Subject: Air-powered worn arm, right side

Hello,

We are a small workshop that builds special equipment to order, about one of each kind a year. A training centre wants a pneumatic exoskeleton for the right arm, carried on the back. It should lift for the wearer while his own hand steers. We need one a year.

It must lift 3 kg at the end of the arm. The structure must bear 60 N there and at the hand. The hand should reach at least 600 mm from the device's shoulder. The upper arm should rise from 20 degrees or less off hanging to at least 80, at about 45 deg/s. The elbow should go from within 15 degrees of straight to a right angle, at about 60 deg/s. The arm must also swing at least 25 degrees outward and 10 inward, and stay where it is put. It must not reach his head.

When he lets go, or when air or current fails, the arm must stay up. A helper must then be able to lower it without either. The free left hand must reach a stop.

The hall has clean air at 8 bar through a hose with a 1/4 inch industrial coupling. Electrics run at 12 V, draw no more than 10 W and last two hours without a mains lead. Use is indoors, with sweat and some dust. Different adults will wear it, so it must adjust without tools.

Keep it under 9 kg. With the arm straight ahead, nothing should stand more than 400 mm to the right of the spine, because of doors.

Parts and our hours together should stay below 5,000 euros. We have mills, lathes, a press brake, welding, a sewing machine and printers. Nearby suppliers do casting, laser cutting, moulding, plating, anodising, gear cutting and circuit boards.

Regards,
Workshop manager

The designer's answer:

**1. What 3 kg asks of shoulder and elbow**

The worst lift has the upper arm level and the elbow nearly straight. With links of 360 mm and 373 mm to the tip, the load hangs 360 + 373 cos 10° = 727 mm out.

- Shoulder: 3 × 9.81 × 0.727 = 21 N m. The arm's own weight adds about 10 N m, estimated from 1.4 kg at 0.6 m and 0.9 kg at 0.17 m. Total: 31 N m.
- Elbow, forearm level: 29.4 × 0.373 + 1.4 × 9.81 × 0.24 = 14 N m.

The grip sits 324 mm from the elbow.

**2. Joined to the wearer at the hand only**

The pack needs depth for its frame, so the arm's shoulder pivot lies 55 mm behind the pad on the wearer's back. It can't share an axis with his own shoulder. A cuff would therefore drag along his arm as it rose. I join the arm to him only at a handle and run the links outside his arm.

**3. Two cylinders, both behind the arm**

Air muscles are light, but shorten by only about a quarter. A stroke of 92 mm would need some 370 mm of muscle, longer than the upper link. Double-acting cylinders fit and also drive the arm down.

- **Shoulder:** the cylinder stands behind the wearer and pulls down a 75 mm tail. Its 38.1 mm bore and 11.11 mm rod leave 1,043 mm², so 8 bar pulls 834 N. With the arm level and straight ahead the effective lever is 58.5 mm. Less a tenth for seals, that gives 44 N m; swivelled, it falls to about 42. A 32 mm bore would give 30 N m and fail.
- **Elbow:** a 27 mm bore pushes 458 N on a 62 mm lever. The effective lever runs from 39 to 62 mm, which leaves 16 to 25 N m after the same tenth for seals. The 16 comes at full bend, where the forearm is past level and asks about 12.

Urethane bumpers inside the cylinders end both ranges, 15 to 90° and 10 to 105°. Hardened pins stand 4° clear and catch the arm only if a cylinder lets go.

**4. Keeping the shoulder's pull out of the link**

The cylinder stands 52 mm inboard of the link. Hung on the link alone, it would twist it with 834 × 0.052 = 43 N m. So the link's head is forked. The inner leg is an 8 mm lever running on a 20 mm neck of the yoke, with a bronze bush at 834 / (20 × 8) = 5 MPa.

The lower end pulls on an outrigger, 103 mm outside the right upright. That upright is a 40 × 20 × 2 tube, while the left one is 20 × 20 × 2. Against this sideways bending the wider tube is 5.6 times as stiff. The outrigger is welded from mild steel, as 6061 loses much of its strength beside a weld.

**5. Sideways by hand, held by friction**

A third cylinder and valve would add mass and cost for a motion the wearer can make himself. The yoke turns between two phenolic washers, which four disc springs press with 1,500 N. At a friction of 0.3 they hold 1,500 × 2 × 0.0093 × 0.3 = 8.4 N m. With 3 kg held still, the cylinder's pull turns the yoke with at most about 5 N m, an estimate. The yoke's ears stop on the fork at 30° outward and 15° inward, the latter to keep the handle from the head.

**6. Links from stock tube**

Both links are 35 × 25 × 2 tube in 6061-T6. With 60 N at both tip and grip the root carries 94 N m; through the screw holes the section modulus is 1.9 cm³, so the stress is 49 MPa. Milled tongues are bonded and bolted into the upper tube's shoulder end and both ends of the forearm tube. Flat plates carry the elbow cylinder and the elbow's pivot. The upper tube ends in a 15° mitre, parallel to the fully bent forearm and 26 mm from it, to leave room for fingers.

The load hangs from a round boss at the tip, in a neck 20 mm across and 8 mm wide. It hangs there at any arm angle, clear of the grip's wires. A slack sling could slip over the boss's 44 mm head, and the arm would jump. So an M4 thumb screw runs through the head into the wrist plate and shuts the sling in, with 5 mm of room for it beside the neck. The screw stands at 70° to the forearm, at least 95° from the load's pull at any arm angle.

**7. A grip that ignores a resting hand**

The grip slides up and down on a stick, and the stick rocks forward and back. Each way is 1.9 mm to a stop, measured at the switch, and trips a sealed microswitch. Up and down drive the elbow, forward and back the shoulder. The lower spring is stronger: 2.4 N/mm × 6 mm = 14 N, against 6 N above. A ribbon switch under the foam cuts all four commands unless a hand holds the grip.

**8. Stop without dropping**

Proportional valves would move more smoothly but strain the price, so I use two on/off 5/3 valves with closed centres. Let go, and the air is trapped. A stop vents only the supply, and a non-return valve covers a pulled hose. Guarded bleed buttons let each joint down without air or current.

At 45 deg/s the shoulder takes 0.785 × 75 × 1,043 = 61 cm³/s, which 6 mm hose carries. Speed controls meter air in as well as out, so an empty cylinder fills slowly.

Three 3 W coils, a relay and three inputs would draw 0.82 A, or 9.9 W, at 12 V, but some 14 W from a freshly charged battery at 14.5 V. So the driver board chops the current of each coil to 0.23 A. At 48 ohms the three then take 3 × 0.23² × 48 = 7.6 W. Relay and inputs add 0.9 W at 12 V and 1.2 W at 14.5 V, which makes about 9 W with cold coils. At 12 V it is 8.5 W, or 0.71 A, and a 2 Ah battery lasts 2.8 h. Copper's resistance grows by 0.4% per kelvin, so coils 40 K warmer turn the 9 W into 10.

**9. Carrying it**

The loaded arm tips the pack forward. A 120 × 90 mm pad on the shoulder blades works against the belt 362 mm below: 31 / 0.362 = 86 N, or 8 kPa. The shoulder straps let out from 650 to 880 mm through ladder locks. Stop and start buttons sit on the left of the belt.

**10. Making one a year**

No moulds or dies pay at this number.

- Uprights, links, rails and sleeves: sawn stock; uprights and links are drilled in jigs.
- Flat plates: laser-cut; pivot and pin holes reamed, the wrist plate's M4 hole tapped.
- Stand-off bars, inlet bracket and strap anchors: laser-cut and bent.
- Yoke, fork, knuckles, strut, manifold and handle arms: milled.
- Bushes, collars, boss and pins: turned.
- Button box: printed nylon, as its belt loop would be awkward to mill.
- Driver board: etched, soldered and varnished.
- Harness: hot-cut webbing, sewn; foam pads.
- Bought: cylinders, valves, regulator, fittings, switches, battery, buckles, shoulder screws, thumb screw.

**11. Assembly and service**

1. Bolt up the frame with its valve panel, then add the outrigger and fork.
2. Fit the yoke and draw its nut up until the disc springs stand 7.4 mm high.
3. Hang the shoulder cylinder, slide the inner leg on to the neck and screw the cylinder's rod into its ball joint. Fit the upper link on its pivot screw, and only then screw it to the strut, so the bearings line up.
4. Build the handle and forearm. Put the thumb screw through boss and wrist plate before tightening the boss, so that their holes line up. Close the elbow cheeks on the forearm, fit stop pin and pivot screw, then tighten the cheeks.
5. Pin in the elbow cylinder; fit belt and straps.
6. Run hoses and wires with slack at each joint. Test at 2 bar before anyone wears it.

For service, uncouple the hose and work the grip each way until the cylinders are empty. The check valves asked for in section 12 will hold some air back, so press their hand releases too. The battery comes off by hand.

**12. Check against the brief**

- 3 kg lift: met by calculation; 31 of 42 N m at the shoulder, 14 of 19 N m at the elbow with the forearm level and the elbow least bent.
- 60 N on the structure: not shown. The links are lightly stressed; in tests the outrigger's welds come first. But holding both loads level would take 94 / 0.0585 = 1,607 N, or 15 bar of trapped air, at the shoulder and 45 / 0.045 = 1,000 N, or 17 bar, at the elbow with the elbow least bent. Both cylinders are rated for 10. How far the arm sinks, and at what pressure, has to be worked out; a cylinder that passes 10 bar needs a relief valve.
- Reach 600 mm: met, 681 mm to the grip at 10° of bend.
- Shoulder and elbow range: met, 15 to 90° where 20 to 80° is asked, and 10 to 105° where 15 to 90° is. Swung fully outward, the arm stops at about 17° instead of 15°.
- Swing: met, 30° and 15° against 25° and 10°. Staying put and head clearance: to be tested on wearers.
- 45 and 60 deg/s: to be tested when the speed controls are set.
- Holding, lowering by hand, stop within left-hand reach: provided, but holding is missed when a hose bursts between valve and cylinder: its joint then sinks, slowed by the speed control. Leakage is to be tested. Before release, each cylinder port needs a pilot-operated check valve with full-pressure pilot air and its own hand release, since the bleed buttons can't empty the cylinders past it. The 5/3 valves must then vent both lines when centred, as closed centres would trap the pilot air and could hold a check open. Still to be worked out are room for the check valves on the moving cylinders, and pilot hoses that branch off ahead of the pressure reducers.
- Air supply: met; a 1/4 inch industrial coupling on the left of the frame feeds a filter-regulator that goes up to 8 bar.
- 12 V, 10 W, two hours: the hours are met by calculation, 2.8 h. The 10 W isn't shown: a freshly charged battery with both joints driven gives about 9 W cold, but 10 W warm. The board must cut the dump coil to a lower holding current. Whether the valves still shift at 0.23 A has to be tested.
- Sweat and dust: to be tested. The grip's switches are sealed and the board varnished, but the pivot bushes are not sealed.
- Fit without tools: to be tested.
- Under 9 kg: to be weighed; estimates run from 7.3 to 8.0 kg.
- 400 mm to the right: met, about 340 mm.
- 5,000 euros: not costed; parts and hours have to be priced. Stock tube, flat plates, on/off valves and the unpowered swivel serve it.

Two weak spots stay open. Trapped air is a spring, so the arm sags when loaded; how far has to be worked out and put to the training centre. On/off valves may make it step; if the speed controls can't smooth that, it needs proportional valves.

Two more need work before release:

- The same spring makes the arm jump if the load comes off. The thumb screw keeps the sling from slipping off only if it is put back after each change of load; how far the arm jumps when a cord breaks has to be tested with nobody in it. If it could hurt the wearer, each joint needs a damper.
- At the root of the elbow's crook the cheeks come within about 3 mm of the forearm, and nothing guards that gap, so finger safety is missed there. A cover must keep fingers out at every bend. Its shape has to be worked out round the crescent and the wires; it may cost some of the 15° past a right angle.

Three cures are not in the model yet: it still has the closed-centre 5/3 valves and lacks the check valves with their hand releases, it lacks the cover at the elbow, and its dump coil is still held at 0.23 A.

design.py (build123d, millimetres) builds the pieces and their assembly, and ends with product, the parts list, where each made piece names the folder of its shop programs. Its other words: bodies: what moves as one, the first standing still; joins: how the copies of a body hold; joints: a tree, each at 0 in the pose drawn; holds_by: the pair that keeps a setting, or hand, or load; stops: copies that meet at the end of a range; loops: pins that close a linkage; followers: pushed along until they touch; springs: their two ends; cables: drawn only; order: each copy with the way it comes from, and how far; show: about six seconds of the product at work; stands: false if it is held, hung or bolted down; slack: loose by nature, but captive; yearly: how many are made in a year; spec: the ratings, loads, sizes and flows of such a product; aside: pushed off its place meanwhile; drives: what moves each axis; tools: tool points with their payload. Part 1 of 4:

FILE: design.py
"""Backpack-mounted pneumatic exoskeleton for the right arm: passive swivel, powered shoulder and elbow."""

from math import acos, atan2, cos, degrees, dist, radians, sin, sqrt, tan

from build123d import *

# x is the wearer's forward, y his left, z up; z = 0 lies at the tips of the belt's hanging ends.

# ---------------------------------------------------------------- axes
SWIVEL = (0, -195, 568)
SHOULDER = (0, -300, 580)
UPPER_LENGTH, FORE_LENGTH = 360, 373
LIFT, BEND = 27, 90
SWIVEL_RANGE, LIFT_RANGE, BEND_RANGE = (-30, 15), (15, 90), (10, 105)  # inward, the swivel stops before the handle can reach the head

# ---------------------------------------------------------------- pack frame
UPRIGHT, UPRIGHT_WALL, UPRIGHT_Y, UPRIGHT_Z = 20, 2, 125, (110, 600)
ARM_UPRIGHT_W, ARM_BOLT_Y = 40, 11  # the right upright closes the shoulder cylinder's force loop
FRAME_FRONT = 14
FRAME_X, FRAME_REAR, FRAME_SIDE = FRAME_FRONT - UPRIGHT / 2, FRAME_FRONT - UPRIGHT, UPRIGHT_Y + UPRIGHT / 2
BAR_W, BAR_T, BAR_Z, BAR_BOLT_Y = 25, 3, (150, 350, 512), 30
CRUSH_D, CRUSH_WALL, CRUSH_PLAY = {4: 7, 5: 8, 6: 9}, 1.2, 0.1  # sleeves round the bolts that cross a hollow tube
SIDE_Z, SIDE_PITCH = 185, 106  # bolts of the outrigger and of the inlet bracket
SHEET, PLATE = 2, 5  # folded aluminium; cut plates
BEAM_Y, BEAM_H, BEAM_T = (-178, 175), 70, 8
BEAM_WINDOWS, BEAM_WINDOW_H, BEAM_WINDOW_R = ((-105, 105), (144, 164)), 44, 6
BEAM_BOLT_Z, BLOCK_BOLT_Z, BEAM_EDGE = 24, 21, 1.2
BLOCK_W, BLOCK_WEB, BLOCK_END, BLOCK_RELIEF, BLOCK_BOLT_Y = 28, 16, 49.5, 4.5, (27, 43)
BLOCK_GROOVE_Y, BLOCK_GROOVE_W, BLOCK_GROOVE_DEPTH = (28, 40), 6, 8  # they leave three upright ribs on its back
BLOCK_THREAD, FORK_LEAD_IN = 14, 1

# ---------------------------------------------------------------- outrigger
FOOT_X, FOOT_Z = -50, 208
RAIL, RAIL_WALL, RAIL_PITCH = 15, 1.5, 54
POST_W, POST_H, GUSSET_T, FLANGE_H, VENT = 30, 70, 3, 130, 5

# ---------------------------------------------------------------- pivots, alike at all three axes
PIVOT_D, PIVOT_SHANK, PIVOT_THREAD, PIVOT_HEAD = 12, 11.96, 16, (18, 9)  # ISO 7379 shoulder screw, 12 with M10
SEAT_D, BUSH_PRESS, BUSH_L, FLANGE_D, FLANGE_T, THRUST_T = 16, 0.05, 9, 22, 1, 1
BUSH_OVER = 0.05  # pressing a bush in closes its bore by half of this
PILOT_D, PILOT_L, WASHER_PRESS, WASHER_GLUE = 15, 0.7, 0.08, 0.2  # a nose on each bush keeps its washer captive
END_PLAY, LEAD_IN = 0.4, 0.4
COLLAR_D, COLLAR_L, INNER_COLLAR_L = 24, 8, 28
CUP_D, CUP_L, CUP_FLOOR = 32, 10, 5
STOP_D, STOP_PLAY, STOP_L, DOWEL_PRESS = 6, 1, 24, 0.03
YOKE_H, YOKE_SEAT, YOKE_STOP_DEPTH = 46, 19, 16
NECK_D, NECK_PLAY, LEVER_SEAT_D = 20, 0.1, 24  # the yoke's neck carries the lever
STOP_OVERRUN = 4  # degrees by which each stop pin stands off when the piston lands on its bumpers
YOKE_STACK, FORK_PLAY = YOKE_H + 2 * (FLANGE_T + THRUST_T), 0.6
PRESSER_D, PRESSER_PLAY, PRESSER_FLANGE, PRESSER_GAP = 20, 0.05, (34, 3.5), 1  # the sleeve that loads the swivel's friction washers
KEY_PIN, KEY_R, KEY_DEPTH, KEY_HOLE = (4, 10), 13.5, 5.5, 4.3
DISC_SPRINGS = (12.2, 25, 7.4)  # four of DIN 2093 A 25 in series, 8.2 high when free

# ---------------------------------------------------------------- links: X along the link, Y to its front, Z outward
LINK_W, LINK_T, LINK_WALL = 35, 25, 2
TONGUE_W, TONGUE_T = LINK_W - 2 * LINK_WALL - END_PLAY, LINK_T - 2 * LINK_WALL - END_PLAY
TUBE_START, TONGUE_END, HEAD_TAIL = 24, 72, 16
ROOT_BOLTS = [(x, y) for x in (33, 63) for y in (-9, 9)]
LIGHTENING_X, WRIST_LIGHTENING_X = 48, 34
FINGER_ROOM = 26  # between the upper tube's end and the fully bent forearm
FORE_TUBE_END = FORE_LENGTH - TUBE_START
CHEEK_W, CHEEK_START = 32, 274
CHEEK_BOLTS = [(285, -8), (285, 8), (307, 0)]
ELBOW_STOP_R, SHOULDER_STOP_R = 15, 24
SHOULDER_LEVER, SHOULDER_LEVER_ANGLE = 75, -140
LEVER_T, LEVER_GAP = 8, 2
STRUT_L, STRUT_W, STRUT_HEAD, STRUT_THREAD, STRUT_LIGHTENING = 54, 30, (27, 58), 11.5, (45, 27, 22)
LEVER_BOLTS, COUNTERSINK = [(x, y) for x in (34, 50) for y in (-9, 9)], 11.4  # for ISO 10642 M5
ELBOW_LEVER, ELBOW_LEVER_ANGLE = 62, 216
ELBOW_ANCHOR, CLEVIS_PIN_D = (78, -41), 6
CRESCENT_CLEAR, CRESCENT_TIP, CRESCENT_HEEL, CRESCENT_BOW = 24, 13, (-25, -24, 40), (27, -19, 45)
GUARD_W, GUARD_T, GUARD_START = 24, 3, 10
HANDLE_X = 324
HANDLE_BOLTS, WRIST_BOLTS = [(HANDLE_X, -9), (HANDLE_X, 9)], [(294, -9), (294, 9)]
WRIST_W, WRIST_TAIL, WRIST_SCREW_X, WRIST_SLOT, WRIST_TONGUE_END = 42, 250, 309, 12, 87
BOSS_D, BOSS_L, BOSS_SPIGOT, BOSS_RECESS = 44, 14, 14, (12, 5)
SLING_SCREW, SLING_SCREW_L = (17, 70), 20  # M4; its radius and angle round the boss, where the load never pulls
BOSS_NECK = (20, 8)  # diameter and width of the neck behind its head, in which the load's sling hangs
TAPE_T = 0.4
UPPER_BAND, FORE_BANDS, BAND_W = 247, (73, 225), 24

# ---------------------------------------------------------------- cylinders, measured from the rear pivot
PORT_D, PORT_PITCH = 10.2, 0.94  # ports: 1/8 NPT
SHOULDER_CYL = dict(bore=38.1, stroke=92, d=40, body=(16, 242), crown=8, nose=(19.05, 260), rod=11.11, pitch=1.27, piston=(62, 32), ports=(30, 228), closed=323.5, tip=23)
ELBOW_CYL = dict(bore=27, stroke=92, d=29, body=(12, 176), crown=2, nose=(15.88, 194), rod=7.94, pitch=1.058, piston=(32, 28), ports=(22, 164), closed=238.5, tip=18)
CLEVIS_W, CLEVIS_L, CLEVIS_SLOT, ROD_END_L, JAM_NUT_H = 16, 30, 17, 43, 4.5
STUD_D, STUD_PITCH, STUD_REACH, STUD_THREAD, STUD_HOLE = SHOULDER_CYL["rod"], SHOULDER_CYL["pitch"], 14.5, 21, 11.2  # 7/16-20
CLEVIS_PIN_L, PIN_HEAD, PIN_PLAY, CLIP_AT = 19, (10, 2), 0.05, 16.3
CLIP_GROOVE, CLIP_T = 5, 0.7  # groove for DIN 6799 5

# ---------------------------------------------------------------- handle; an arm has x across, y from the post, z away from the grip
POST, POST_WALL, GRIP_GAP = 25, 2, 140
ARM_W, ARM_L, ARM_H, STICK_Y = 34, 85, 23, 66
ARM_SCREWS, ARM_WIRE_Z, WIRE_HOLE = [(-6.5, 17), (6.5, 17)], 9, 5.6
ARM_DOWELS, ARM_DOWEL = [(-7.5, 4.5), (7.5, 4.5)], (3, 30)  # through the post: they keep the arm's stop face square to the grip
COVER_SCREWS = [(0, 7), (9, 79)]
ARM_THREAD, COVER_THREAD, SWITCH_THREAD, SWITCH_ACCESS = 11.5, 7, 5, 4.2
POST_WIRE_HOLES, GROMMET_HOLE, LINER, LINER_END = (-39, 40), 8, (4.8, 5.5, 20), 17
TIE_BASE, TIE_HEIGHT, TIE_W, TIE_T, TIE_HEAD = (8, 12, 2), 9, 2.5, 1, 4
WIRE_TIE_TAIL, PLUG_TIE_X, PLUG_TIE_TAIL = (48, 5, 22), 25, 24  # the wire tie's free end: length, width and droop
POCKET_W, POCKET_Y, POCKET_FLOOR, POCKET_R = 31, (12, 56.8), 12, 3
CHANNEL_W, CHANNEL_FLOOR, WINDOW_Y, WINDOW_R = 6, 6, 40, 2
DRAIN_Y, DRAIN_DEPTH, LEAD_Y, LEAD_LINER_L = (42, 48), 2, 32, 7  # in the bottom arm: its drains, and the lined way for the palm switch's leads
STICK_D, STICK_WAIST_D, STICK_ENDS, STICK_CHAMFER, STICK_PIN_D, HINGE_PLAY = 10, 12, (21, 20), 0.5, 4, 0.03
HINGE_Z, HINGE_PIN_L, FINGER_L, FINGER_ACCESS, STICK_HOLE, GRIP_BORE = 16, 28, 36, 4.5, 10.5, 12.2
CENTRING_Z, CENTRING_SEAT, CENTRING_SEAT_D, SET_SCREW_L = 7, 2, 5, 5
GRIP_D, SPRING_SEAT_D = 30, 17
GRIP_WASHER, GRIP_CLIP, GRIP_CLIP_GAP = (10.1, 16, 1), (8, 16, 1), 0.2  # DIN 988 10 x 16 and DIN 6799 8
GRIP_KEY, KEY_PLAY = (3, 16), 0.2  # a pin in the stick that keeps the grip from turning
PALM_SWITCH, PALM_PLAY, PALM_LEADS = (14, 90, 4), 0.4, (5, 65.5)  # ribbon switch under the foam; width and end of its leads' channel
FOAM_BORE, FOAM_D, FOAM_L = 29, 34, 120
WIDE_BAND, NARROW_BAND = (59, 20), (25, 10)  # tape round the post: place to each side of the forearm, and width
GRIP_SPRING = dict(wire=1.2, outer=15.5, active_coils=5, free_length=23, fitted_length=18)
REST_SPRING = dict(GRIP_SPRING, wire=1.4, free_length=24)  # the lower one, which bears a resting hand
STICK_SPRING = dict(wire=0.5, outer=4.5, active_coils=6, free_length=11.5, fitted_length=9)
SWITCH, SWITCH_HOLES, SWITCH_HOLE_Z, SWITCH_LEG = (12.8, 5.8, 6.5), 6.5, 1.5, 3.5  # sealed subminiature microswitch with a long stroke
COMMON_LEG, OPEN_LEG = 5, 0  # its two legs: COM at the plunger's end, NO in the middle
PLUNGER_X, PLUNGER_OUT, SWITCH_GAP, LIFT_SWITCH_Y, PUSH_SWITCH_Y = 3.6, 2.2, 0.4, 52, 40
# From its switch's holes, a plunger stands at 7.2 when free, trips between 6.6 and 6.2, and bottoms at 5.1; the grip's stops leave it at 5.7.
SWITCH_STROKE, SWITCH_PRESS = 2.1, 1.5
PLUG_AT, PLUG_SIZE, PLUG_BODY, POLE_PITCH = (269, -72, 10), (37, 24, 12), (21, 10), 5

# ---------------------------------------------------------------- back panel: u to the wearer's right, v up from the lowest bar
PANEL_U, PANEL_NOTCH = (-45, FRAME_SIDE), (112, 12, 188)
PANEL_WINDOWS = [(-4, 58, 56, 76), (84, 72, 34, 104), (32, 248, 50, 60), (32, 328, 50, 40), (-20, 281, 28, 126), (100, 305, 44, 56), (84, 236, 30, 34), (54, 140, 36, 70)]
MANIFOLD_AT, MANIFOLD_SIZE, MANIFOLD_SCREWS = (32, 292), (65, 175, 16), [(-22, 0), (22, 0)]
G18, G18_PITCH, G18_CORE, G18_DEPTH = 9.73, 0.907, 8.8, 8  # G1/8 ports
VALVE_PITCH, VALVE_SIZE, VALVE_SCREWS = 78, (65, 77, 20), (-25, 27)
WORK_X, WORK_Y, WORK_DEPTH, EXHAUST_X, EXHAUST_DEPTH, PASSAGE = -15, 19, 21, 17, 70, 5
INLINE_L = 36  # the screw-in reducers, bleed valves and non-return valve
OVERRIDE = (4, 3)  # each manual override lies at the floor of a hole that only a pin enters
COIL_SIZE, COIL_PITCH = (32, 20, 22), 39
REGULATOR_AT, REGULATOR_BODY, REGULATOR_SCREWS = (45, 60), 34, [(-10, -10), (10, 10)]
DUMP_AT, DUMP_SIZE, DUMP_SCREWS = (96, 155), (26, 26, 22), [(0, -8), (0, 8)]
BATTERY_AT, BATTERY_SIZE, BATTERY_STRAP = (-6, 146), (52, 72, 29), (20, 1.5)
BOARD_AT, BOARD_SIZE, BOARD_HOLES, STANDOFF_L = (104, 305), (52, 85, 1.6), [(x, y) for x in (-22, 22) for y in (-38.5, 38.5)], 8
BOARD_PLUGS, PLUG_PITCH = dict(coils=(-20, 5), handle=(0, 37), battery=(-13.5, -36), buttons=(-0.5, -37), dump=(12.5, -37)), 2.5
BRACKET_X, BRACKET_H, BRACKET_TAB, BRACKET_DROP, BRACKET_FLANGE, BRACKET_R = -66, 130, 40, 70, 36, 2
COUPLER_AT, COUPLER_HOLE, CLINCH_HOLE = (-46, 20), 14.5, 4.2
BOX_SIZE, BOX_WALL, BOX_LOOP, BOX_ANGLE, STITCH_D = (64, 58, 34), 2.5, (26, 3), 22, 2.5  # button box on the left of the belt
STOP_BUTTON, START_BUTTON, PANEL_PLAY = (-13, 16), (18, 12), 0.3  # place along the box, and thread
FITTING_L = 16

# ---------------------------------------------------------------- harness: runs of straight, (angle, centre-line radius), straight ...
WEB_W, WEB_T, BELT_W, PAD_T, SHOULDER_PAD_W, KIDNEY_PAD_W, PAD_CORNER, PAD_HOLE = 25, 2, 50, 8, 58, 100, 9, 22
STRAP_Y, STRAP_BOTTOM_Z, STRAP_ANGLE, STRAP_TURN = 75, 190, 62, 70
STRAP_LEAD, STRAP_R, PAD_ENDS, LOOP_R, BUCKLE_PITCH, STRAP_TAIL = 62, 147, 4, 3, 22, 95
FOLD_R, TUCK_START, TUCK_ANGLE, TUCK_R, TUCK_L, KEEPER = 4, 12, 15, 10, 22, (14, 1)  # the spare webbing is folded back up into a keeper
SEAM, EYE_R, EYE_ANGLE, BEAM_LOOP_ANGLE, PINCH = 38, 4, 30, 55, 0.3  # each loop is box-stitched to its strap over SEAM
ANCHOR_W, ANCHOR_LEGS, ANCHOR_HOLE, ANCHOR_BAR, ANCHOR_SLOT = 36, (19, 17), 9, 5, (27, 4.5)
BACK_PAD, BELT_WASHER = (120, 90), (5.3, 20, 1.5)
WAIST_Z, WAIST_X, WAIST_BAR_W, BELT_SCREW_Y, BELT_BACK, BELT_R = 140, 47, 44, 40, 55, 110
TAIL_W, TAIL_SLANT, TAIL_BACK = 50, 8, 50

PITCH = {2: 0.4, 3: 0.5, 4: 0.7, 5: 0.8, 6: 1, 8: 1.25, 10: 1.5}
CLEAR = {3: 3.4, 4: 4.5, 5: 5.5, 6: 6.6, 8: 9}
X, Y, Z = Vector(1, 0, 0), Vector(0, 1, 0), Vector(0, 0, 1)
ON_BASE = (Align.CENTER, Align.CENTER, Align.MIN)


# ================================================================ features
def polar(r, angle):
    return r * cos(radians(angle)), r * sin(radians(angle))


def aim(at, z_dir, x_dir=None):
    """A place whose Z points along z_dir."""
    return Plane(origin=at, z_dir=z_dir, x_dir=x_dir).location


def arc(r, first, last):
    return Edge.make_three_point_arc(*[polar(r, angle) for angle in (first, (first + last) / 2, last)])


def level(points, z):
    return [(x, y, z) for x, y in points]


def block(x0, x1, y0, y1, z0, z1, mode=Mode.ADD):
    with Locations((x0, y0, z0)):
        Box(x1 - x0, y1 - y0, z1 - z0, align=Align.MIN, mode=mode)


def boss(starts, along, d, length, mode=Mode.ADD):
    with Locations(*[aim(at, along) for at in starts]):
        Cylinder(d / 2, length, align=ON_BASE, mode=mode)


def rod(d, z0, z1, mode=Mode.ADD):
    boss([(0, 0, z0)], Z, d, z1 - z0, mode)


def drill(mouths, along, d, depth):
    boss(mouths, along, d, depth, Mode.SUBTRACT)


def tap(mouths, along, size, depth):
    """A blind thread, with its pilot three pitches deeper."""
    drill(mouths, along, size, depth)
    drill(mouths, along, size - PITCH[size], depth + 3 * PITCH[size])


def lead_in(mouths, along, d):
    with Locations(*[aim(at, along) for at in mouths]):
        Cone(d / 2 + LEAD_IN, d / 2, LEAD_IN, align=ON_BASE, mode=Mode.SUBTRACT)


def hexagon(flats, z0, z1, mode=Mode.ADD):
    with BuildSketch(Plane.XY.offset(z0)) as section:
        RegularPolygon(flats / 2, 6, major_radius=False)
    extrude(section.sketch, z1 - z0, mode=mode)


def turned(*profile):
    """Revolves (radius, z) corners about Z."""
    with BuildSketch(Plane.XZ) as section:
        Polygon(*profile, align=None)
    revolve(section.sketch, Axis.Z)


def wrap(circles):
    """The outline that runs anticlockwise round (x, y, radius) circles; a negative radius is a hollow, 0 a corner."""
    tangents = []
    for (x0, y0, r0), (x1, y1, r1) in zip(circles, circles[1:] + circles[:1]):
        normal = degrees(atan2(y1 - y0, x1 - x0) - acos((r0 - r1) / dist((x0, y0), (x1, y1))))
        tangents.append((Vector(x0, y0) + Vector(polar(r0, normal)), Vector(x1, y1) + Vector(polar(r1, normal))))
    with BuildSketch() as outline:
        with BuildLine():
            for (a, b), (c, _) in zip(tangents, tangents[1:] + tangents[:1]):
                Line(a, b)
                if (c - b).length > 1e-6:
                    TangentArc(b, c, tangent=b - a)
        make_face()
    return outline.sketch


def rounded(x0, x1, y0, y1, r):
    return wrap([(x1 - r, y0 + r, r), (x1 - r, y1 - r, r), (x0 + r, y1 - r, r), (x0 + r, y0 + r, r)])


def walk(run, thick):
    """Point and heading of a strip's centre line at its start and after each straight and bend."""
    at, heading = Vector(0, thick / 2), 0
    stations = [(at, heading)]
    for leg in run:
        if isinstance(leg, tuple):
            angle, radius = leg
            at, heading = at + Vector(polar(2 * radius * sin(radians(abs(angle) / 2)), heading + angle / 2)), heading + angle
        else:
            at = at + Vector(polar(leg, heading))
        stations.append((at, heading))
    return stations


def strip(run, width, thick, both_ways=False):
    """A bent strip that starts along +X on z = 0; positive bends turn toward +Z."""
    stations = walk(run, thick)
    with BuildSketch(Plane.XZ) as section:
        with BuildLine():
            edges = [[at + Vector(polar(side * thick / 2, heading + 90)) for at, heading in stations] for side in (-1, 1)]
            for edge in edges:
                for leg, a, b, (_, heading) in zip(run, edge, edge[1:], stations):
                    TangentArc(a, b, tangent=polar(1, heading)) if isinstance(leg, tuple) else Line(a, b)
            for end in (0, -1):
                Line(edges[0][end], edges[1][end])
        make_face()
        if both_ways:
            mirror(about=Plane.YZ)
    extrude(section.sketch, width / 2, both=True)


def corners(part, ends):
    """The short edges at a strip's ends."""
    return [e for e in part.edges().filter_by(GeomType.LINE) if abs(e.center().Y) > 1 and any(dist((e.center().X, e.center().Z), end) < 0.01 for end in ends)]


def joggle(offset, angle, radii):
    """The straight between two opposite bends that shift a strip by offset, and how far the three advance."""
    straight = (offset - radii * (1 - cos(radians(angle)))) / sin(radians(angle))
    return straight, radii * sin(radians(angle)) + straight * cos(radians(angle))


def tube(w, h, wall, z0, z1):
    with BuildSketch(Plane.XY.offset(z0)) as section:
        Rectangle(w, h)
        Rectangle(w - 2 * wall, h - 2 * wall, mode=Mode.SUBTRACT)
    extrude(section.sketch, z1 - z0)


# ================================================================ worked-out sizes
SIDE = LINK_T / 2
CRUSH_L, LINK_CRUSH_L, SIDE_CRUSH_L = UPRIGHT - UPRIGHT_WALL, LINK_T - LINK_WALL, ARM_UPRIGHT_W - UPRIGHT_WALL
UPRIGHT_SECTIONS = [(ARM_UPRIGHT_W, (-ARM_BOLT_Y, ARM_BOLT_Y)), (UPRIGHT, (0,))]  # right and left: width, and the columns of the beam's bolts
ARM_SIDE = UPRIGHT_Y + ARM_UPRIGHT_W / 2
LUG_TOP, LUG_BOTTOM = YOKE_STACK / 2 + FORK_PLAY, -YOKE_STACK / 2
PRESSER_L = BEAM_H / 2 - YOKE_STACK / 2 + PRESSER_GAP
M5_HEIGHTS, M6_HEIGHTS = (*BAR_Z, STRAP_BOTTOM_Z), (SWIVEL[2] - BEAM_BOLT_Z, SWIVEL[2] + BEAM_BOLT_Z)
LEVER_Z = -SIDE - STRUT_L - LEVER_T
STUD_Z = -SIDE - STRUT_L + STUD_REACH
YOKE_FACE = SWIVEL[1] - SHOULDER[1] + LEVER_Z - LEVER_GAP
YOKE_L = SWIVEL[1] - SHOULDER[1] - SIDE - INNER_COLLAR_L
YOKE_PIVOT_Z = SHOULDER[2] - SWIVEL[2]
CYLINDER_Y = SHOULDER[1] - STUD_Z
RAIL_L = -CYLINDER_Y - POST_W / 2 - ARM_SIDE - PLATE
SHOULDER_TIP, ELBOW_TIP = polar(SHOULDER_LEVER, SHOULDER_LEVER_ANGLE), polar(ELBOW_LEVER, ELBOW_LEVER_ANGLE)
SLING_SCREW_AT = polar(*SLING_SCREW)
UPPER_MITRE = BEND_RANGE[1] - 90  # the tube's end lies parallel to the fully bent forearm
UPPER_TUBE_END = UPPER_LENGTH - (LINK_W / 2 + FINGER_ROOM) / cos(radians(UPPER_MITRE))
SIDE_BOLTS = (-SIDE_PITCH / 2, SIDE_PITCH / 2)
BEAM_BOLTS = [(s * UPRIGHT_Y + y, z) for s, (_, columns) in zip((-1, 1), UPRIGHT_SECTIONS) for y in columns for z in (-BEAM_BOLT_Z, BEAM_BOLT_Z)]
BLOCK_BOLTS = [(y, z) for y in BLOCK_BOLT_Y for z in (-BLOCK_BOLT_Z, BLOCK_BOLT_Z)]
PANEL_V = [z - BAR_Z[0] for z in BAR_Z]
VALVE_Y = (VALVE_PITCH / 2, -VALVE_PITCH / 2)
WORK_PORTS = [y + dy for y in VALVE_Y for dy in (WORK_Y, -WORK_Y)]
VALVE_PORTS = [(0, 0)] + [(x, y) for x in (WORK_X, EXHAUST_X) for y in (WORK_Y, -WORK_Y)]
MANIFOLD_PASSAGES = [(x, y + dy) for y in VALVE_Y for x, dy in VALVE_PORTS]
GRIP_TRAVEL = SWITCH_GAP + SWITCH_PRESS
POST_L, GRIP_L = GRIP_GAP + 2 * ARM_H, GRIP_GAP - 2 * GRIP_TRAVEL
CLIP_SEAT = GRIP_L / 2 + GRIP_CLIP_GAP
STICK_WAIST = CLIP_SEAT - GRIP_SPRING["fitted_length"] - GRIP_WASHER[2]  # half its length, and half that of the grip's bore
GRIP_RECESS = GRIP_L / 2 - STICK_WAIST
PALM_FLOOR, DOWEL_DEPTH = GRIP_D / 2 - PALM_SWITCH[2], ARM_DOWEL[1] - POST + 0.5
FINGER_Z = POCKET_FLOOR + SWITCH[1] / 2
STICK_TILT = degrees(atan2(GRIP_TRAVEL, GRIP_GAP + HINGE_Z + FINGER_Z))
STICK_SLOT = 2 * (GRIP_GAP + HINGE_Z + STICK_ENDS[1]) * tan(radians(STICK_TILT))
LIFT_SWITCH_Z = SWITCH[2] + PLUNGER_OUT + SWITCH_GAP - GRIP_TRAVEL
PUSH_SWITCH_X = STICK_PIN_D / 2 + SWITCH_GAP + PLUNGER_OUT + SWITCH[2]
LIFT_SWITCH_SCREWS = [(LIFT_SWITCH_Y - PLUNGER_X + s * SWITCH_HOLES / 2, LIFT_SWITCH_Z - SWITCH_HOLE_Z) for s in (-1, 1)]
PUSH_SWITCH_SCREWS = [(side * (PUSH_SWITCH_X - SWITCH_HOLE_Z), PUSH_SWITCH_Y - PLUNGER_X + s * SWITCH_HOLES / 2) for side in (1, -1) for s in (-1, 1)]

WAIST_SLANT, WAIST_STEP = joggle(WAIST_X - FRAME_FRONT - SHEET, 40, 6)
WAIST_RUN = [62, (40, 3), WAIST_SLANT, (-40, 3), FRAME_SIDE - 62 - WAIST_STEP]
BELT_RUN = [BELT_BACK, (90, BELT_R), 10, (60, BELT_R), 90, (-180, LOOP_R), 80]
KIDNEY_RUN = [BELT_BACK, (90, BELT_R - (WEB_T + PAD_T) / 2), 10]
STRAP_TOP = (STRAP_Y, SWIVEL[2] + (BEAM_H + BEAM_WINDOW_H) / 4)  # the middle of the beam's top rail
STRAP_SPAN = dist(STRAP_TOP, (UPRIGHT_Y, STRAP_BOTTOM_Z))
RAIL_HALF = ((BEAM_H - BEAM_WINDOW_H) / 2 * STRAP_SPAN + WEB_W * (UPRIGHT_Y - STRAP_Y)) / (STRAP_TOP[1] - STRAP_BOTTOM_Z) / 2  # as the slanting strap meets it
RAIL_SLANT, RAIL_STEP = joggle(2 * RAIL_HALF - WEB_T, BEAM_LOOP_ANGLE, 2 * LOOP_R)
RAIL_FLAT, STRAP_START = BEAM_T - LOOP_R + WEB_T / 2, BEAM_T + RAIL_STEP
BEAM_LOOP_RUN = [SEAM + RAIL_STEP + RAIL_FLAT, (90, LOOP_R), 2 * (RAIL_HALF - LOOP_R) + WEB_T, (90, LOOP_R), RAIL_FLAT, (BEAM_LOOP_ANGLE, LOOP_R), RAIL_SLANT, (-BEAM_LOOP_ANGLE, LOOP_R), SEAM]
EYE_SLANT, EYE_STEP = joggle(2 * (EYE_R - WEB_T), EYE_ANGLE, EYE_R + LOOP_R)
STRAP_LOOP_RUN = [SEAM + EYE_STEP, (180 + EYE_ANGLE, EYE_R), EYE_SLANT, (-EYE_ANGLE, LOOP_R), SEAM]
UPPER_STRAP_RUN = [STRAP_LEAD - STRAP_START, (90, STRAP_R), PAD_ENDS + SEAM]
SHOULDER_PAD_RUN = [PAD_ENDS / 2, (90, STRAP_R - (WEB_T + PAD_T) / 2), PAD_ENDS]
EYE_UP, BUCKLE_OUT = RAIL_HALF - WEB_T / 2 - STRAP_R - PAD_ENDS - SEAM - EYE_STEP, STRAP_LEAD + STRAP_R + EYE_R - WEB_T  # from the rail's rear face
BUCKLE_UP = EYE_UP - EYE_R + LOOP_R
ANCHOR_RUN = [ANCHOR_LEGS[0], (STRAP_ANGLE, 1.5 * SHEET), ANCHOR_LEGS[1]]
ANCHOR_EYE = walk(ANCHOR_RUN, SHEET)[-1][0] - Vector(ANCHOR_HOLE, 0) - Vector(polar(ANCHOR_BAR - sqrt((EYE_R - WEB_T / 2) ** 2 - (SHEET / 2) ** 2), STRAP_ANGLE))  # from its bolt
STRAP_FOOT = ANCHOR_EYE + Vector(EYE_STEP, WEB_T - EYE_R).rotate(Axis.Z, STRAP_ANGLE)
STRAP_SLANT, STRAP_STEP = joggle(BUCKLE_OUT - LOOP_R - STRAP_FOOT.Y, STRAP_ANGLE, STRAP_TURN)
TUCK_SLANT, TUCK_STEP = joggle(LOOP_R + 2 * FOLD_R - WEB_T, TUCK_ANGLE, 2 * TUCK_R)
STRAP_SPARE = [STRAP_TAIL, (-180, FOLD_R), STRAP_TAIL + BUCKLE_PITCH - TUCK_START, (-TUCK_ANGLE, TUCK_R), TUCK_SLANT, (TUCK_ANGLE, TUCK_R), TUCK_L]  # lets the strap out from 650 to 880
LOWER_STRAP_RUN = [STRAP_SLANT, (-STRAP_ANGLE, STRAP_TURN), STRAP_SPAN + BUCKLE_UP - BUCKLE_PITCH - STRAP_FOOT.X - STRAP_STEP, (180, LOOP_R), *STRAP_SPARE]
GUARD_RUN = [4, (90 - GUARD_START, CRESCENT_BOW[2] + GUARD_T / 2), CRESCENT_BOW[0] - CRESCENT_HEEL[0]]
BELT_BAR = walk(BELT_RUN, WEB_T)[5][0] + Vector(polar(LOOP_R, walk(BELT_RUN, WEB_T)[5][1] - 90))


def shifted(points, by):
    return [(x + by[0], y + by[1]) for x, y in points]


# ================================================================ pack frame
def upright_holes(width, columns):
    """Mouths, direction, bolt and depth of each row of holes; the crush sleeves go in at the mouths."""
    low = UPRIGHT_Z[0]
    return [
        ([(-UPRIGHT / 2, 0, z - low) for z in M5_HEIGHTS], X, 5, UPRIGHT),
        ([(-UPRIGHT / 2, y, z - low) for y in columns for z in M6_HEIGHTS], X, 6, UPRIGHT),
        ([(0, -width / 2, SIDE_Z + z - low) for z in SIDE_BOLTS], Y, 6, width),
    ]


def upright(width, columns):
    with BuildPart() as p:
        tube(UPRIGHT, width, UPRIGHT_WALL, 0, UPRIGHT_Z[1] - UPRIGHT_Z[0])
        for mouths, along, bolt, depth in upright_holes(width, columns):
            drill(mouths, along, CLEAR[bolt], depth)
            drill(mouths, along, CRUSH_D[bolt] + CRUSH_PLAY, UPRIGHT_WALL)
    return p.part


def make_arm_upright():
    return upright(*UPRIGHT_SECTIONS[0])


def make_upright():
    return upright(*UPRIGHT_SECTIONS[1])


def crush_sleeve(bolt, length):
    with BuildPart() as p:
        rod(CRUSH_D[bolt], 0, length)
        rod(CRUSH_D[bolt] - 2 * CRUSH_WALL, 0, length, Mode.SUBTRACT)
    return p.part


def make_small_sleeve():
    return crush_sleeve(5, CRUSH_L)


def make_large_sleeve():
    return crush_sleeve(6, CRUSH_L)


def make_side_sleeve():
    return crush_sleeve(6, SIDE_CRUSH_L)


def make_link_sleeve():
    return crush_sleeve(5, LINK_CRUSH_L)


def make_arm_sleeve():
    return crush_sleeve(4, LINK_CRUSH_L)


def make_cross_bar():
    with BuildPart() as p:
        Box(2 * FRAME_SIDE, BAR_W, BAR_T, align=ON_BASE)
        drill([(x, 0, 0) for x in (-UPRIGHT_Y, -BAR_BOLT_Y, UPRIGHT_Y)], Z, CLEAR[5], BAR_T)
    return p.part


def make_waist_bar():
    """One stands the belt off from the frame, another the back pad"""
    with BuildPart() as p:
        strip(WAIST_RUN, WAIST_BAR_W, SHEET, both_ways=True)
        drill([(s * UPRIGHT_Y, BAR_Z[0] - WAIST_Z, 0) for s in (-1, 1)], Z, CLEAR[5], WAIST_X)
        drill([(s * BELT_SCREW_Y, 0, 0) for s in (-1, 1)], Z, CLEAR[5], SHEET)
    return p.part


def beam_windows():
    return [rounded(a, b, -BEAM_WINDOW_H / 2, BEAM_WINDOW_H / 2, BEAM_WINDOW_R) for a, b in BEAM_WINDOWS]


def make_top_beam():
    """The shoulder straps loop round its top rail, whose edges are chamfered for them."""
    with BuildPart() as p:
        block(*BEAM_Y, -BEAM_H / 2, BEAM_H / 2, 0, BEAM_T)
        for window in beam_windows():
            extrude(window, BEAM_T, mode=Mode.SUBTRACT)
        rims = [edge for face in p.faces().filter_by(Axis.Z) for wire in face.inner_wires() for edge in wire.edges()]
        chamfer(rims + p.edges().filter_by(Axis.X).group_by(Axis.Y)[-1], BEAM_EDGE)
        drill(level(BEAM_BOLTS + shifted(BLOCK_BOLTS, (SWIVEL[1], 0)), 0), Z, CLEAR[6], BEAM_T)
    return p.part


def block_outline():
    """The fork seen from the front, with a lead-in at its mouth and a relief at each root of its web."""
    mouth, lead = -BLOCK_W / 2, FORK_LEAD_IN
    with BuildSketch() as fork:
        add(rounded(mouth, BLOCK_END, -BEAM_H / 2, BEAM_H / 2, 3))
        Polygon((mouth, LUG_BOTTOM - lead), (mouth + 2 * lead, LUG_BOTTOM), (BLOCK_WEB, LUG_BOTTOM), (BLOCK_WEB, LUG_TOP), (mouth + 2 * lead, LUG_TOP), (mouth, LUG_TOP + lead), align=None, mode=Mode.SUBTRACT)
        with Locations((BLOCK_WEB, LUG_TOP - BLOCK_RELIEF), (BLOCK_WEB, LUG_BOTTOM + BLOCK_RELIEF)):
            Circle(BLOCK_RELIEF, mode=Mode.SUBTRACT)
    return fork.sketch


def block_grooves():
    half, end = BLOCK_GROOVE_W / 2, BEAM_H / 2 + BLOCK_GROOVE_W
    return [rounded(y - half, y + half, -end, end, half - 0.4) for y in BLOCK_GROOVE_Y]


def make_shoulder_block():
    """The yoke stands on the solid lower lug; the pressure sleeve slides in the upper one."""
    with BuildPart() as p:
        extrude(block_outline(), BLOCK_W / 2, both=True)
        drill([(0, -BEAM_H / 2, 0)], Y, PIVOT_D, BEAM_H)
        lead_in([(0, -BEAM_H / 2, 0)], Y, PIVOT_D)
        drill([(0, BEAM_H / 2, 0)], -Y, PRESSER_D, BEAM_H / 2)
        lead_in([(0, BEAM_H / 2, 0)], -Y, PRESSER_D)
        drill([(KEY_R, BEAM_H / 2, 0)], -Y, KEY_PIN[0] - DOWEL_PRESS, KEY_DEPTH + 0.5)
        tap(level(BLOCK_BOLTS, BLOCK_W / 2), -Z, 6, BLOCK_THREAD)
        for groove in block_grooves():
            extrude(Plane.XY.offset(-BLOCK_W / 2) * groove, BLOCK_GROOVE_DEPTH, mode=Mode.SUBTRACT)
    return p.part


def yoke_outline():
    """At each end of the swivel the flat of one ear lies on the outer half of the fork's web"""
    left, right = ([Vector(s * x, BLOCK_WEB).rotate(Axis.Z, -end) for x in (BLOCK_W / 4, BLOCK_W / 2)] for s, end in zip((-1, 1), SWIVEL_RANGE))
    neck = NECK_D / 2 + 1
    return wrap([(neck, -YOKE_L, 0), *[(at.X, at.Y, 0) for at in right[::-1]], (0, 4, 11), *[(at.X, at.Y, 0) for at in left], (-neck, -YOKE_L, 0)])


def make_yoke():
    end, stop = (0, -YOKE_L, YOKE_PIVOT_Z), (0, -YOKE_FACE, YOKE_PIVOT_Z - SHOULDER_STOP_R)
    with BuildPart() as p:
        extrude(yoke_outline(), YOKE_H / 2, both=True)
        split(bisect_by=Plane.XZ.offset(YOKE_FACE), keep=Keep.BOTTOM)
        boss([end], Y, NECK_D - NECK_PLAY, YOKE_L - YOKE_FACE)
        chamfer(p.edges().sort_by(Axis.Y)[0], LEAD_IN)
        drill([(0, 0, YOKE_H / 2)], -Z, SEAT_D, YOKE_H)
        for s in (-1, 1):
            lead_in([(0, 0, s * YOKE_H / 2)], -s * Z, SEAT_D)
        drill([end], Y, PIVOT_D, YOKE_SEAT)
        lead_in([end], Y, PIVOT_D)
        tap([(0, -YOKE_L + YOKE_SEAT, YOKE_PIVOT_Z)], Y, 10, PIVOT_THREAD + 3)
        drill([stop], Y, STOP_D - DOWEL_PRESS, YOKE_STOP_DEPTH + 0.5)
    return p.part


def make_outrigger_flange():
    with BuildPart() as p:
        extrude(rounded(-UPRIGHT / 2, UPRIGHT / 2, -FLANGE_H / 2, FLANGE_H / 2, 3), PLATE)
        drill([(0, y, 0) for y in SIDE_BOLTS], Z, CLEAR[6], PLATE)
        drill([(0, s * RAIL_PITCH / 2, 0) for s in (-1, 1)], Z, VENT, PLATE)  # weld vents
    return p.part


def make_outrigger_rail():
    with BuildPart() as p:
        tube(RAIL, RAIL, RAIL_WALL, 0, RAIL_L)
    return p.part


def make_outrigger_post():
    with BuildPart() as p:
        tube(UPRIGHT, POST_W, RAIL_WALL, -POST_H / 2, POST_H / 2)
    return p.part


def make_gusset():
    with BuildPart() as p:
        root, top, bottom = FRAME_REAR - FOOT_X, SIDE_Z + POST_H / 2 - 1 - FOOT_Z, SIDE_Z - POST_H / 2 + 1 - FOOT_Z
        extrude(wrap([(root, bottom, 0), (root, top, 0), (0, 0, top), (root - 14, bottom + 4, 4)]), GUSSET_T)
        drill([(0, 0, 0)], Z, CLEAR[6], GUSSET_T)
    return p.part


def make_back_plate():
    with BuildPart() as p:
        (left, right), (notch, low, high), r = PANEL_U, PANEL_NOTCH, 4
        bottom, top = -BAR_W / 2, PANEL_V[-1] + BAR_W / 2
        extrude(rounded(left, right, bottom, top, r), SHEET)
        extrude(rounded(notch, right + 2 * r, low, high, r), SHEET, mode=Mode.SUBTRACT)
        for u, v, w, h in PANEL_WINDOWS:
            extrude(rounded(u - w / 2, u + w / 2, v - h / 2, v + h / 2, 6), SHEET, mode=Mode.SUBTRACT)
        drill([(u, v, 0) for u in (-BAR_BOLT_Y, UPRIGHT_Y) for v in PANEL_V] + level(shifted(MANIFOLD_SCREWS, MANIFOLD_AT), 0), Z, CLEAR[5], SHEET)
        drill(level(shifted(REGULATOR_SCREWS, REGULATOR_AT) + shifted(DUMP_SCREWS, DUMP_AT), 0), Z, CLEAR[4], SHEET)
        drill(level(shifted(BOARD_HOLES, BOARD_AT), 0), Z, CLINCH_HOLE, SHEET)  # for self-clinching M3 standoffs
        with BuildSketch():
            with Locations(BATTERY_AT), GridLocations(BATTERY_SIZE[0] + BATTERY_STRAP[1], 0, 2, 1):
                SlotCenterToCenter(BATTERY_STRAP[0], 3, rotation=90)
        extrude(amount=SHEET, mode=Mode.SUBTRACT)
    return p.part


def bracket_web():
    """Without its flange: the tab runs down to where the bend begins."""
    tab, half, bend = BRACKET_X + BRACKET_TAB, BRACKET_H / 2, -BRACKET_DROP + BRACKET_R
    return wrap([(UPRIGHT / 2 - 4, -half + 6, 4), (UPRIGHT / 2 - 4, half - 4, 4), (4 - UPRIGHT / 2, half - 4, 4), (BRACKET_X + 8, bend + 20, 8), (BRACKET_X, bend, 0), (tab, bend, 0), (tab + 2, -half, -2)])


def make_inlet_bracket():
    """Carries the air coupler on the left upright"""
    with BuildPart() as p:
        extrude(bracket_web(), SHEET)
        with BuildSketch(Plane.YZ.offset(BRACKET_X)):
            with Locations((-BRACKET_DROP + BRACKET_R, SHEET + BRACKET_R)):
                Circle(BRACKET_R + SHEET)
                Circle(BRACKET_R, mode=Mode.SUBTRACT)
                Rectangle(10, 10, align=Align.MAX, mode=Mode.INTERSECT)
            with Locations((-BRACKET_DROP, SHEET + BRACKET_R)):
                Rectangle(SHEET, BRACKET_FLANGE - SHEET - BRACKET_R, align=(Align.MAX, Align.MIN))
        extrude(amount=BRACKET_TAB)
        drill([(0, y, 0) for y in SIDE_BOLTS], Z, CLEAR[6], SHEET)
        drill([(COUPLER_AT[0], -BRACKET_DROP, COUPLER_AT[1])], -Y, COUPLER_HOLE, SHEET)
    return p.part


def make_button_box():
    """Open below, with the buttons on top and a loop for the belt behind; its Y is up, its Z away from the wearer"""
    (w, h, t), wall, (loop, slot) = BOX_SIZE, BOX_WALL, BOX_LOOP
    with BuildPart() as p:
        extrude(Plane.XZ * rounded(-w / 2, w / 2, 0, t, 2 * wall), h / 2, both=True)
        extrude(Plane.XZ.offset(wall - h / 2) * rounded(wall - w / 2, w / 2 - wall, wall, t - wall, wall), h, mode=Mode.SUBTRACT)
        block(-loop / 2, loop / 2, -h / 2, h / 2, -slot - wall, 0)
        block(-loop / 2, loop / 2, -BELT_W / 2 - 0.5, BELT_W / 2 + 0.5, -slot, 0, Mode.SUBTRACT)
        drill([(x, y, -slot - wall) for x in (-loop / 4, loop / 4) for y in (-BELT_W / 4, BELT_W / 4)], Z, STITCH_D, slot + 2 * wall)  # it is stitched to the belt through these
        for x, d in (STOP_BUTTON, START_BUTTON):
            drill([(x, h / 2, t / 2)], -Y, d + PANEL_PLAY, wall)
    return p.part


def manifold_outline():
    w, h, _ = MANIFOLD_SIZE
    return rounded(-w / 2, w / 2, -h / 2, h / 2, 2)


def make_manifold():
    """One pressure gallery from end to end, an exhaust gallery and two work ports for each valve."""
    w, h, t = MANIFOLD_SIZE
    with BuildPart() as p:
        extrude(manifold_outline(), t)
        for s in (-1, 1):
            drill([(0, s * h / 2, t / 2)], -s * Y, G18_CORE, h / 2)
            drill([(EXHAUST_X, s * h / 2, t / 2)], -s * Y, G18_CORE, EXHAUST_DEPTH)
            drill([(x, s * h / 2, t / 2) for x in (0, EXHAUST_X)], -s * Y, G18, G18_DEPTH)
        drill([(-w / 2, y, t / 2) for y in WORK_PORTS], X, G18_CORE, WORK_DEPTH)
        drill([(-w / 2, y, t / 2) for y in WORK_PORTS], X, G18, G18_DEPTH)
        drill(level(MANIFOLD_PASSAGES, t), -Z, PASSAGE, t / 2)
        drill([(x, y, t) for x in VALVE_SCREWS for y in VALVE_Y], -Z, 4, t)  # M4
        drill(level(MANIFOLD_SCREWS, t), -Z, 5, t)  # M5
    return p.part


def make_driver_board():
    w, h, t = BOARD_SIZE
    with BuildPart() as p:
        Box(w, h, t, align=ON_BASE)
        drill(level(BOARD_HOLES, 0), Z, 3.2, t)
    return p.part


# ================================================================ pivots
def flanged_bush(shaft, seat, length, flange, pilot):
    """The flange stands on z = 0, the body points down."""
    bore, body, top = (shaft + BUSH_OVER) / 2, (seat + BUSH_PRESS) / 2, FLANGE_T + pilot
    nose = [(PILOT_D / 2, FLANGE_T), (PILOT_D / 2, top)] if pilot else []
    with BuildPart() as p:
        turned((bore, -length), (body - LEAD_IN, -length), (body, -length + 1), (body, 0), (flange / 2, 0), (flange / 2, FLANGE_T), *nose, (bore + LEAD_IN, top), (bore, top - LEAD_IN))
    return p.part


PIVOT_BUSH, LEVER_BUSH = (PIVOT_D, SEAT_D, BUSH_L, FLANGE_D, PILOT_L), (NECK_D, LEVER_SEAT_D, LEVER_T, LEVER_SEAT_D + 4, 0)


def make_bush():
    return flanged_bush(*PIVOT_BUSH)


def make_lever_bush():
    return flanged_bush(*LEVER_BUSH)


def make_thrust_washer():
    return make_ring(PILOT_D - WASHER_PRESS, FLANGE_D, THRUST_T)


def make_friction_washer():
    return make_ring(PILOT_D + WASHER_GLUE, FLANGE_D, THRUST_T)


def make_pressure_sleeve():
    """Slides in the fork's upper lug and passes the nut's pull to the friction washers; a pin keeps it from turning"""
    bore, body, (flange, t) = PIVOT_D / 2, (PRESSER_D - PRESSER_PLAY) / 2, PRESSER_FLANGE
    with BuildPart() as p:
        turned((bore, -t), (flange / 2, -t), (flange / 2, 0), (body, 0), (body, PRESSER_L - LEAD_IN), (body - LEAD_IN, PRESSER_L), (bore + LEAD_IN, PRESSER_L), (bore, PRESSER_L - LEAD_IN))
        drill([(0, KEY_R, 0)], -Z, KEY_HOLE, t)
    return p.part


def collar(length):
    bore, rim = PIVOT_D / 2, COLLAR_D / 2
    with BuildPart() as p:
        turned((bore, 0), (rim, 0), (rim, length - 1), (rim - 1, length), (bore + LEAD_IN, length), (bore, length - LEAD_IN))
    return p.part


def make_outer_collar():
    return collar(COLLAR_L)


def make_inner_collar():
    return collar(INNER_COLLAR_L)


def make_elbow_cup():
    bore, recess, rim = PIVOT_D / 2, PIVOT_HEAD[0] / 2 + 1, CUP_D / 2
    with BuildPart() as p:
        turned((bore, 0), (rim, 0), (rim, CUP_L - 1), (rim - 1, CUP_L), (recess, CUP_L), (recess, CUP_FLOOR), (bore, CUP_FLOOR))
    return p.part


def make_clevis_pin():
    r, neck = (CLEVIS_PIN_D - PIN_PLAY) / 2, -CLIP_AT
    with BuildPart() as p:
        turned((0, 0), (r, 0), (r, -CLEVIS_PIN_L + 0.5), (r - 0.5, -CLEVIS_PIN_L), (0, -CLEVIS_PIN_L))
        rod(PIN_HEAD[0], 0, PIN_HEAD[1])
        rod(CLEVIS_PIN_D, neck - CLIP_T - PIN_PLAY, neck, Mode.SUBTRACT)
        rod(CLIP_GROOVE, neck - CLIP_T - PIN_PLAY, neck)
    return p.part


# ================================================================ links
def link_tube(end, holes, mitre=0):
    with BuildPart() as p:
        with BuildSketch(Plane.YZ.offset(TUBE_START)):
            Rectangle(LINK_W, LINK_T)
            Rectangle(LINK_W - 2 * LINK_WALL, LINK_T - 2 * LINK_WALL, mode=Mode.SUBTRACT)
        extrude(amount=end - TUBE_START + LINK_W)
        split(bisect_by=Plane(origin=(end, 0, 0), z_dir=Vector(polar(1, mitre))), keep=Keep.BOTTOM)
        for points, d, depth in holes:
            drill(level(points, SIDE), -Z, d, depth)
    return p.part


UPPER_TUBE_HOLES = [(ROOT_BOLTS + CHEEK_BOLTS, CLEAR[5], LINK_T), (CHEEK_BOLTS, CRUSH_D[5] + CRUSH_PLAY, LINK_WALL)]
FORE_TUBE_HOLES = [(ROOT_BOLTS + WRIST_BOLTS + HANDLE_BOLTS, CLEAR[5], LINK_T), ([(WRIST_SCREW_X, 0)], CLEAR[6], LINK_WALL + 1)]
WRIST_KNUCKLE_BOLTS = [(FORE_LENGTH - x, y) for x, y in WRIST_BOLTS + HANDLE_BOLTS]
WRIST_KNUCKLE_THREADS = [(0, 0), (FORE_LENGTH - WRIST_SCREW_X, 0)]

def make_upper_tube():
    return link_tube(UPPER_TUBE_END, UPPER_TUBE_HOLES, UPPER_MITRE)


def make_forearm_tube():
    return link_tube(FORE_TUBE_END, FORE_TUBE_HOLES)


def knuckle_outline(head, tongue_end):
    """A head as wide as the link, and a tongue with a lead-in that is bonded into the tube; the play is the glue line, kept to the bore of the tube at hand."""
    w, t, r = LINK_W / 2, TONGUE_W / 2, 4.5
    step = TUBE_START - sqrt(r * r - (r - w + t) ** 2)
    nose = [(tongue_end - 3, -t + 3, 3), (tongue_end - 3, t - 3, 3)]
    return wrap(nose + [(TUBE_START, t + r, -r), (step - 0.5, w, 0)] + head + [(step - 0.5, -w, 0), (TUBE_START, -t - r, -r)])


def shoulder_knuckle_outline():
    return knuckle_outline([(-HEAD_TAIL + 4, LINK_W / 2 - 4, 4), (-HEAD_TAIL + 4, -LINK_W / 2 + 4, 4)], TONGUE_END)


def elbow_knuckle_outline():
    """The ends of the relief meet the stop pin if the cylinder lets go, so that the elbow neither overbends nor overextends."""
    slack = degrees(STOP_PLAY / 2 / ELBOW_STOP_R) - STOP_OVERRUN
    first, last = 180 - BEND_RANGE[1] + slack, 180 - BEND_RANGE[0] - slack
    with BuildSketch() as eye:
        add(knuckle_outline([(0, 0, LINK_W / 2)], TONGUE_END))
        SlotArc(arc(ELBOW_STOP_R, first, last), STOP_D + STOP_PLAY, mode=Mode.SUBTRACT)
        for angle in (first, last):
            with Locations(Pos(*polar(ELBOW_STOP_R, angle)) * Rot(0, 0, angle)):
                Rectangle(10, STOP_D + STOP_PLAY, align=(Align.MIN, Align.CENTER), mode=Mode.SUBTRACT)
    return eye.sketch


def wrist_knuckle_outline():
    return knuckle_outline([(0, 0, LINK_W / 2)], WRIST_TONGUE_END)


def pivot_knuckle(outline):
    with BuildPart() as p:
        extrude(outline, TONGUE_T / 2, both=True)
        drill([(0, 0, TONGUE_T / 2)], -Z, SEAT_D, TONGUE_T)
        for s in (-1, 1):
            lead_in([(0, 0, s * TONGUE_T / 2)], -s * Z, SEAT_D)
        drill(level(ROOT_BOLTS, TONGUE_T / 2), -Z, CLEAR[5], TONGUE_T)
        drill([(LIGHTENING_X, 0, TONGUE_T / 2)], -Z, SEAT_D, TONGUE_T)
    return p.part


def make_shoulder_knuckle():
    return pivot_knuckle(shoulder_knuckle_outline())


def make_elbow_knuckle():
    return pivot_knuckle(elbow_knuckle_outline())


def make_wrist_knuckle():
    with BuildPart() as p:
        extrude(wrist_knuckle_outline(), TONGUE_T / 2, both=True)
        drill(level(WRIST_KNUCKLE_BOLTS, TONGUE_T / 2), -Z, CLEAR[5], TONGUE_T)
        drill(level(WRIST_KNUCKLE_THREADS, TONGUE_T / 2), -Z, 6, TONGUE_T)  # M6
        drill([(WRIST_LIGHTENING_X, 0, TONGUE_T / 2)], -Z, SEAT_D, TONGUE_T)
    return p.part


def make_cylinder_plate():
    with BuildPart() as p:
        edge = LINK_W / 2 - 4
        extrude(wrap([(ELBOW_ANCHOR[0] - 2, edge, 4), (TUBE_START + 2, edge, 4), (TUBE_START + 2, -edge - 2, 4), (*ELBOW_ANCHOR, 9)]), PLATE)
        drill(level(ROOT_BOLTS, 0), Z, CLEAR[5], PLATE)
        drill([(*ELBOW_ANCHOR, 0)], Z, CLEVIS_PIN_D, PLATE)
    return p.part


def strut_outline():
    """Seen from the front: X along the link, Y inward from its inner face."""
    return wrap([(TUBE_START, 0, 0), (TONGUE_END, 0, 0), (TONGUE_END, STRUT_THREAD, 0), (STRUT_HEAD[1], STRUT_L, 0), (STRUT_HEAD[0], STRUT_L, 0)])


STRUT_THREADS = [([(x, 0, y) for x, y in ROOT_BOLTS], Y), ([(x, STRUT_L, y) for x, y in LEVER_BOLTS], -Y)]


def make_lever_strut():
    with BuildPart() as p:
        extrude(strut_outline(), STRUT_W / 2, both=True)
        drill([(*STRUT_LIGHTENING[:2], STRUT_W / 2)], -Z, STRUT_LIGHTENING[2], STRUT_W)
        for mouths, along in STRUT_THREADS:
            tap(mouths, along, 5, STRUT_THREAD)
    return p.part


def make_shoulder_lever():
    """The fork's inner leg. Its tail takes the cylinder, and its arc slot clears the yoke's stop pin, which only catches the arm if the cylinder lets go"""
    slack, edge, end = degrees(STOP_PLAY / 2 / SHOULDER_STOP_R) - STOP_OVERRUN, LINK_W / 2 - 4, STRUT_HEAD[1] - 4
    with BuildPart() as p:
        extrude(wrap([(end, -edge, 4), (end, edge, 4), (-HEAD_TAIL + 4, edge, 4), (*SHOULDER_TIP, 10), (6, -5, 29)]), LEVER_T)
        with BuildSketch():
            Circle(LEVER_SEAT_D / 2)
            SlotArc(arc(SHOULDER_STOP_R, slack - LIFT_RANGE[1], -slack - LIFT_RANGE[0]), STOP_D + STOP_PLAY)
        extrude(amount=LEVER_T, mode=Mode.SUBTRACT)
        drill(level(LEVER_BOLTS, 0), Z, CLEAR[5], LEVER_T)
        with Locations(*LEVER_BOLTS):
            Cone(COUNTERSINK / 2, 0, COUNTERSINK / 2, align=ON_BASE, mode=Mode.SUBTRACT)
        drill([(*SHOULDER_TIP, 0)], Z, STUD_HOLE, LEVER_T)
    return p.part


def make_elbow_cheek():
    with BuildPart() as p:
        start, edge = CHEEK_START - UPPER_LENGTH + 3, CHEEK_W / 2 - 3
        extrude(wrap([(0, 0, CHEEK_W / 2), (start, edge, 3), (start, -edge, 3)]), PLATE)
        drill(level(shifted(CHEEK_BOLTS, (-UPPER_LENGTH, 0)), 0), Z, CLEAR[5], PLATE)
        drill([(0, 0, 0)], Z, PIVOT_D, PLATE)
        lead_in([(0, 0, PLATE)], -Z, PIVOT_D)
        drill([(-ELBOW_STOP_R, 0, 0)], Z, STOP_D - DOWEL_PRESS, PLATE)
    return p.part


def make_crescent():
    """The forearm's lever, which curls round the outer cheek."""
    with BuildPart() as p:
        edge, front = LINK_W / 2 - 2, CRESCENT_BOW[0] + CRESCENT_BOW[2]
        extrude(wrap([(front - 2, edge, 2), (CRESCENT_CLEAR + 2, edge, 2), (0, 0, -CRESCENT_CLEAR), (*ELBOW_TIP, CRESCENT_TIP), CRESCENT_HEEL, CRESCENT_BOW]), PLATE)
        drill(level(ROOT_BOLTS, 0), Z, CLEAR[5], PLATE)
        drill([(*ELBOW_TIP, 0)], Z, CLEVIS_PIN_D, PLATE)
    return p.part


def make_edge_guard():
    with BuildPart() as p:
        strip(GUARD_RUN, GUARD_W, GUARD_T)
    return p.part


def make_wrist_plate():
    with BuildPart() as p:
        half, tail, slot = WRIST_W / 2, WRIST_TAIL - FORE_LENGTH, WRIST_SCREW_X - FORE_LENGTH
        extrude(wrap([(0, 0, half), (slot - 6, half - 20, 20), (tail + 4, -9, 4), (tail + 4, -half + 6, 4), (slot, -half + 20, 20)]), PLATE)
        drill(level(shifted(WRIST_BOLTS + HANDLE_BOLTS, (-FORE_LENGTH, 0)), 0), Z, CLEAR[5], PLATE)
        drill([(0, 0, 0)], Z, BOSS_SPIGOT + 0.3, PLATE)
        drill([(*SLING_SCREW_AT, 0)], Z, 4, PLATE)  # M4
        with BuildSketch():
            with Locations((slot, 0)):
                SlotOverall(WRIST_SLOT, CLEAR[6])
        extrude(amount=PLATE, mode=Mode.SUBTRACT)
    return p.part


def make_wrist_boss():
    """The round end of the forearm is a bollard: the load's sling hangs in its neck at any angle of the arm, and the sling screw shuts it in."""
    bore, rim, spigot, foot = CLEAR[6] / 2, BOSS_D / 2, BOSS_SPIGOT / 2, TONGUE_T / 2 - SIDE - PLATE
    neck, head = BOSS_NECK[0] / 2, BOSS_NECK[1]
    with BuildPart() as p:
        turned((bore, foot), (spigot - 0.5, foot), (spigot, foot + 0.5), (spigot, 0), (neck, 0), (neck, head), (rim - 1, head), (rim, head + 1), (rim, BOSS_L - 1.5), (rim - 1.5, BOSS_L), (bore, BOSS_L))
        drill([(0, 0, BOSS_L)], -Z, *BOSS_RECESS)
        drill([(*SLING_SCREW_AT, BOSS_L)], -Z, CLEAR[4], BOSS_L - BOSS_NECK[1])
    return p.part
